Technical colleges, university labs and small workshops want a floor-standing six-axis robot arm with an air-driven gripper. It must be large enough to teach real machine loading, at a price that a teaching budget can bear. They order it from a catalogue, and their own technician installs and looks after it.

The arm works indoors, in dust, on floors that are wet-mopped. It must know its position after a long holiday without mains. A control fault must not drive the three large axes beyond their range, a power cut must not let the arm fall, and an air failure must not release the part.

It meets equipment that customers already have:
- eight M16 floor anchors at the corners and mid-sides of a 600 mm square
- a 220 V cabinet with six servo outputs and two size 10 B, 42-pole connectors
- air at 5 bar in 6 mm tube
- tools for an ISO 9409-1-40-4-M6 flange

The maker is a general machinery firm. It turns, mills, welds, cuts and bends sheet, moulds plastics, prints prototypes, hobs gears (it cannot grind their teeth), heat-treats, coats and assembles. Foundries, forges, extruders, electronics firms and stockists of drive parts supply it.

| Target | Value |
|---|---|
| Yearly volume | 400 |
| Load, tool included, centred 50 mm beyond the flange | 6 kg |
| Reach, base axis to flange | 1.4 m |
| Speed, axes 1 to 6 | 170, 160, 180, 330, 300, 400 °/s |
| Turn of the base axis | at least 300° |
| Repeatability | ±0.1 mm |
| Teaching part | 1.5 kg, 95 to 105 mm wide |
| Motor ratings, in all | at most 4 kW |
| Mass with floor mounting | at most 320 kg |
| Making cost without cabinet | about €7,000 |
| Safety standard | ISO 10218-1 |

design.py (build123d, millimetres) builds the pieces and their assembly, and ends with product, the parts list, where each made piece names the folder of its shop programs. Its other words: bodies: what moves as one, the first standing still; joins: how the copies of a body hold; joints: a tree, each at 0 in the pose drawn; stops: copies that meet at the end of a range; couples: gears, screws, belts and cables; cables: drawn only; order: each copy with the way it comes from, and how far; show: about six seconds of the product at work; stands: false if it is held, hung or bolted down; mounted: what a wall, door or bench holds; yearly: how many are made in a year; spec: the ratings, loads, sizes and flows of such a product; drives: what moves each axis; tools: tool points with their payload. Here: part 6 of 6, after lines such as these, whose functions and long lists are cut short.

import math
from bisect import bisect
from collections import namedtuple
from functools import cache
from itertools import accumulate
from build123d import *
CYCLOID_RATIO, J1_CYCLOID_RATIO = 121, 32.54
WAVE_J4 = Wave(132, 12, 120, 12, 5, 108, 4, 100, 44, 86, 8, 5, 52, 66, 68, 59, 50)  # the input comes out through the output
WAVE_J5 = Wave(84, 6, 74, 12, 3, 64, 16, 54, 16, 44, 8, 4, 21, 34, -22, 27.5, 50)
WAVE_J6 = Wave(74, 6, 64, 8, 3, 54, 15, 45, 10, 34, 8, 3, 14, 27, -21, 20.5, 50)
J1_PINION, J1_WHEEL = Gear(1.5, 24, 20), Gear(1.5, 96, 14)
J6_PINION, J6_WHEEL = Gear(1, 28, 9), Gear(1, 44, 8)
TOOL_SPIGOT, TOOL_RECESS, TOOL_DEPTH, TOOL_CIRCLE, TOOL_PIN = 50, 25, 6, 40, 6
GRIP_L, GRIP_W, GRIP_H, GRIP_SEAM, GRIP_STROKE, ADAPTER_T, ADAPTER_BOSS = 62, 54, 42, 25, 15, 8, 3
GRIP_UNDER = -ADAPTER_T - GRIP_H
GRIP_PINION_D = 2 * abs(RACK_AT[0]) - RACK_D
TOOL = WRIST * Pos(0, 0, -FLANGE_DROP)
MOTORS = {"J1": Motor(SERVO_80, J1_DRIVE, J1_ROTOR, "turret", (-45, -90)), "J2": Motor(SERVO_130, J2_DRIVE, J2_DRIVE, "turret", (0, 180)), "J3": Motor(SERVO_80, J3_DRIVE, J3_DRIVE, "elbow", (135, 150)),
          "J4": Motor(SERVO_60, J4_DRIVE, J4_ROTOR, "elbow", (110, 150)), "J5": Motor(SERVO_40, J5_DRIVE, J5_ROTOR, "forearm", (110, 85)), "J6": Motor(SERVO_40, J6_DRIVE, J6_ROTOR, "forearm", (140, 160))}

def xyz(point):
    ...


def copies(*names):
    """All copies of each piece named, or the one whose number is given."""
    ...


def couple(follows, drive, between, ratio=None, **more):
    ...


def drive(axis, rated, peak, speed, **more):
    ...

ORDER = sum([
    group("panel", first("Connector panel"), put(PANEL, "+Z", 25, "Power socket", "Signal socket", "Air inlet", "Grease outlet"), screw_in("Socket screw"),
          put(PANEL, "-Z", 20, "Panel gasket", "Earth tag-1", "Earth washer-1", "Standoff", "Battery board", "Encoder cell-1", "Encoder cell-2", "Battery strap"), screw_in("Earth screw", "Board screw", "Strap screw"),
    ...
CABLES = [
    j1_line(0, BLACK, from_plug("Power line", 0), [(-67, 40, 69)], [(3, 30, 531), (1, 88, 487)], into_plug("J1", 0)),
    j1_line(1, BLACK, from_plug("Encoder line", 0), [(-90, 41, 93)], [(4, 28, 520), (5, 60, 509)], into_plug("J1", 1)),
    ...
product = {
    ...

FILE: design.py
    # The teeth inside the bought reducers and the gripper are left out
    "couples": [
        couple("J1 input", "J1", ("J1 input shaft", "J1 reducer carrier"), -J1_CYCLOID_RATIO, unit=True),
        couple("J1 rotor", "J1 input", ("J1 pinion", "J1 centre gear"), J1_WHEEL.teeth / J1_PINION.teeth),
        couple("J2 rotor", "J2", ("J2 input gear", "J2 reducer carrier"), -CYCLOID_RATIO, unit=True),
        couple("J3 rotor", "J3", ("J3 input gear", "J3 reducer carrier"), CYCLOID_RATIO, unit=True),
        couple("J4 input", "J4", ("J4 wave generator", "J4 circular spline"), -WAVE_J4.ratio - 1, unit=True),
        couple("J4 rotor", "J4 input", ("J4 motor pulley", "J4 pulley"), belt="J4 belt-1"),
        couple("J5 input", "J5", ("J5 wave generator", "J5 flexspline"), WAVE_J5.ratio, unit=True),
        couple("J5 rotor", "J5 input", ("Wrist motor pulley-1", "J5 pulley"), belt="J5 belt-1"),
        couple("J6 input", "J6", ("J6 wave generator", "J6 flexspline"), -WAVE_J6.ratio, unit=True),
        couple("drop shaft", "J6 input", ("Drop shaft", "J6 gear"), J6_WHEEL.teeth / J6_PINION.teeth),
        couple("cross shaft", "drop shaft", ("Mitre gear-1", "Mitre gear-2"), 1),
        couple("J6 rotor", "cross shaft", ("Wrist motor pulley-2", "Cross pulley"), belt="J6 belt-1"),
        couple("grip pinion", "grip", ("Gripper pinion", "Gripper jaw-1"), 360 / math.pi / GRIP_PINION_D, unit=True),
        couple("left jaw", "grip pinion", ("Gripper jaw-2", "Gripper pinion"), math.pi * GRIP_PINION_D / 360, unit=True),
    ],
    # Rated and peak: the motor's torque (three times rated at the peak) through its gearing at 80% (cycloid) or 70% (strain wave), or the reducer's own limit if that is less.
    # The seals and grease of J4's large-bore unit take 0.85 N m of the 2.03 at its input, whatever the load: 60 N m are left.
    "drives": [drive("J1", 249, 746, 170), drive("J2", 412, 1029, 160), drive("J3", 231, 612, 180), drive("J4", 60, 216, 330), drive("J5", 16, 34, 300), drive("J6", 5.4, 18, 400, **{"with": "J5"}),
               {"joint": "grip", "by": ["Gripper body-1", "Gripper jaw-1"], "rated": 45, "peak": 54, "speed": 60}],
    "tools": [{"on": "Tool flange-1", "at": xyz((TOOL * Pos(0, 0, GRIP_UNDER)).position), "payload_kg": 6}],  # the flange's rating, with whatever tool it carries
    "cables": CABLES,
    "order": ORDER,
    "show": [{"move": {"J1": 50, "J2": 20, "J3": 5, "J5": -25, "grip": GRIP_STROKE}, "seconds": 1.2}, {"move": {"J2": 52, "J3": 14, "J5": -66, "J6": 50}, "seconds": 0.9}, {"move": {"grip": 0}, "seconds": 0.4},
             {"move": {"J2": 5, "J3": -25, "J5": -45, "J4": 70}, "seconds": 1}, {"move": {"J1": -55, "J2": 48, "J3": 10, "J4": 0, "J5": -58, "J6": -90}, "seconds": 1.5}, {"move": {"grip": GRIP_STROKE}, "seconds": 0.4},
             {"move": {"J1": 0, "J2": 0, "J3": 0, "J5": 0, "J6": 0, "grip": 0}, "seconds": 1.2}],
    "stands": False,
    "mounted": copies("Floor plate", "Anchor stud"),
    "spec": {"grams": 150000 + 133000, "volts": 220, "watts": sum(motor.servo.watts for motor in MOTORS.values()), "mates": [["Tool flange-1", f"PCD {TOOL_CIRCLE}"]]},
}
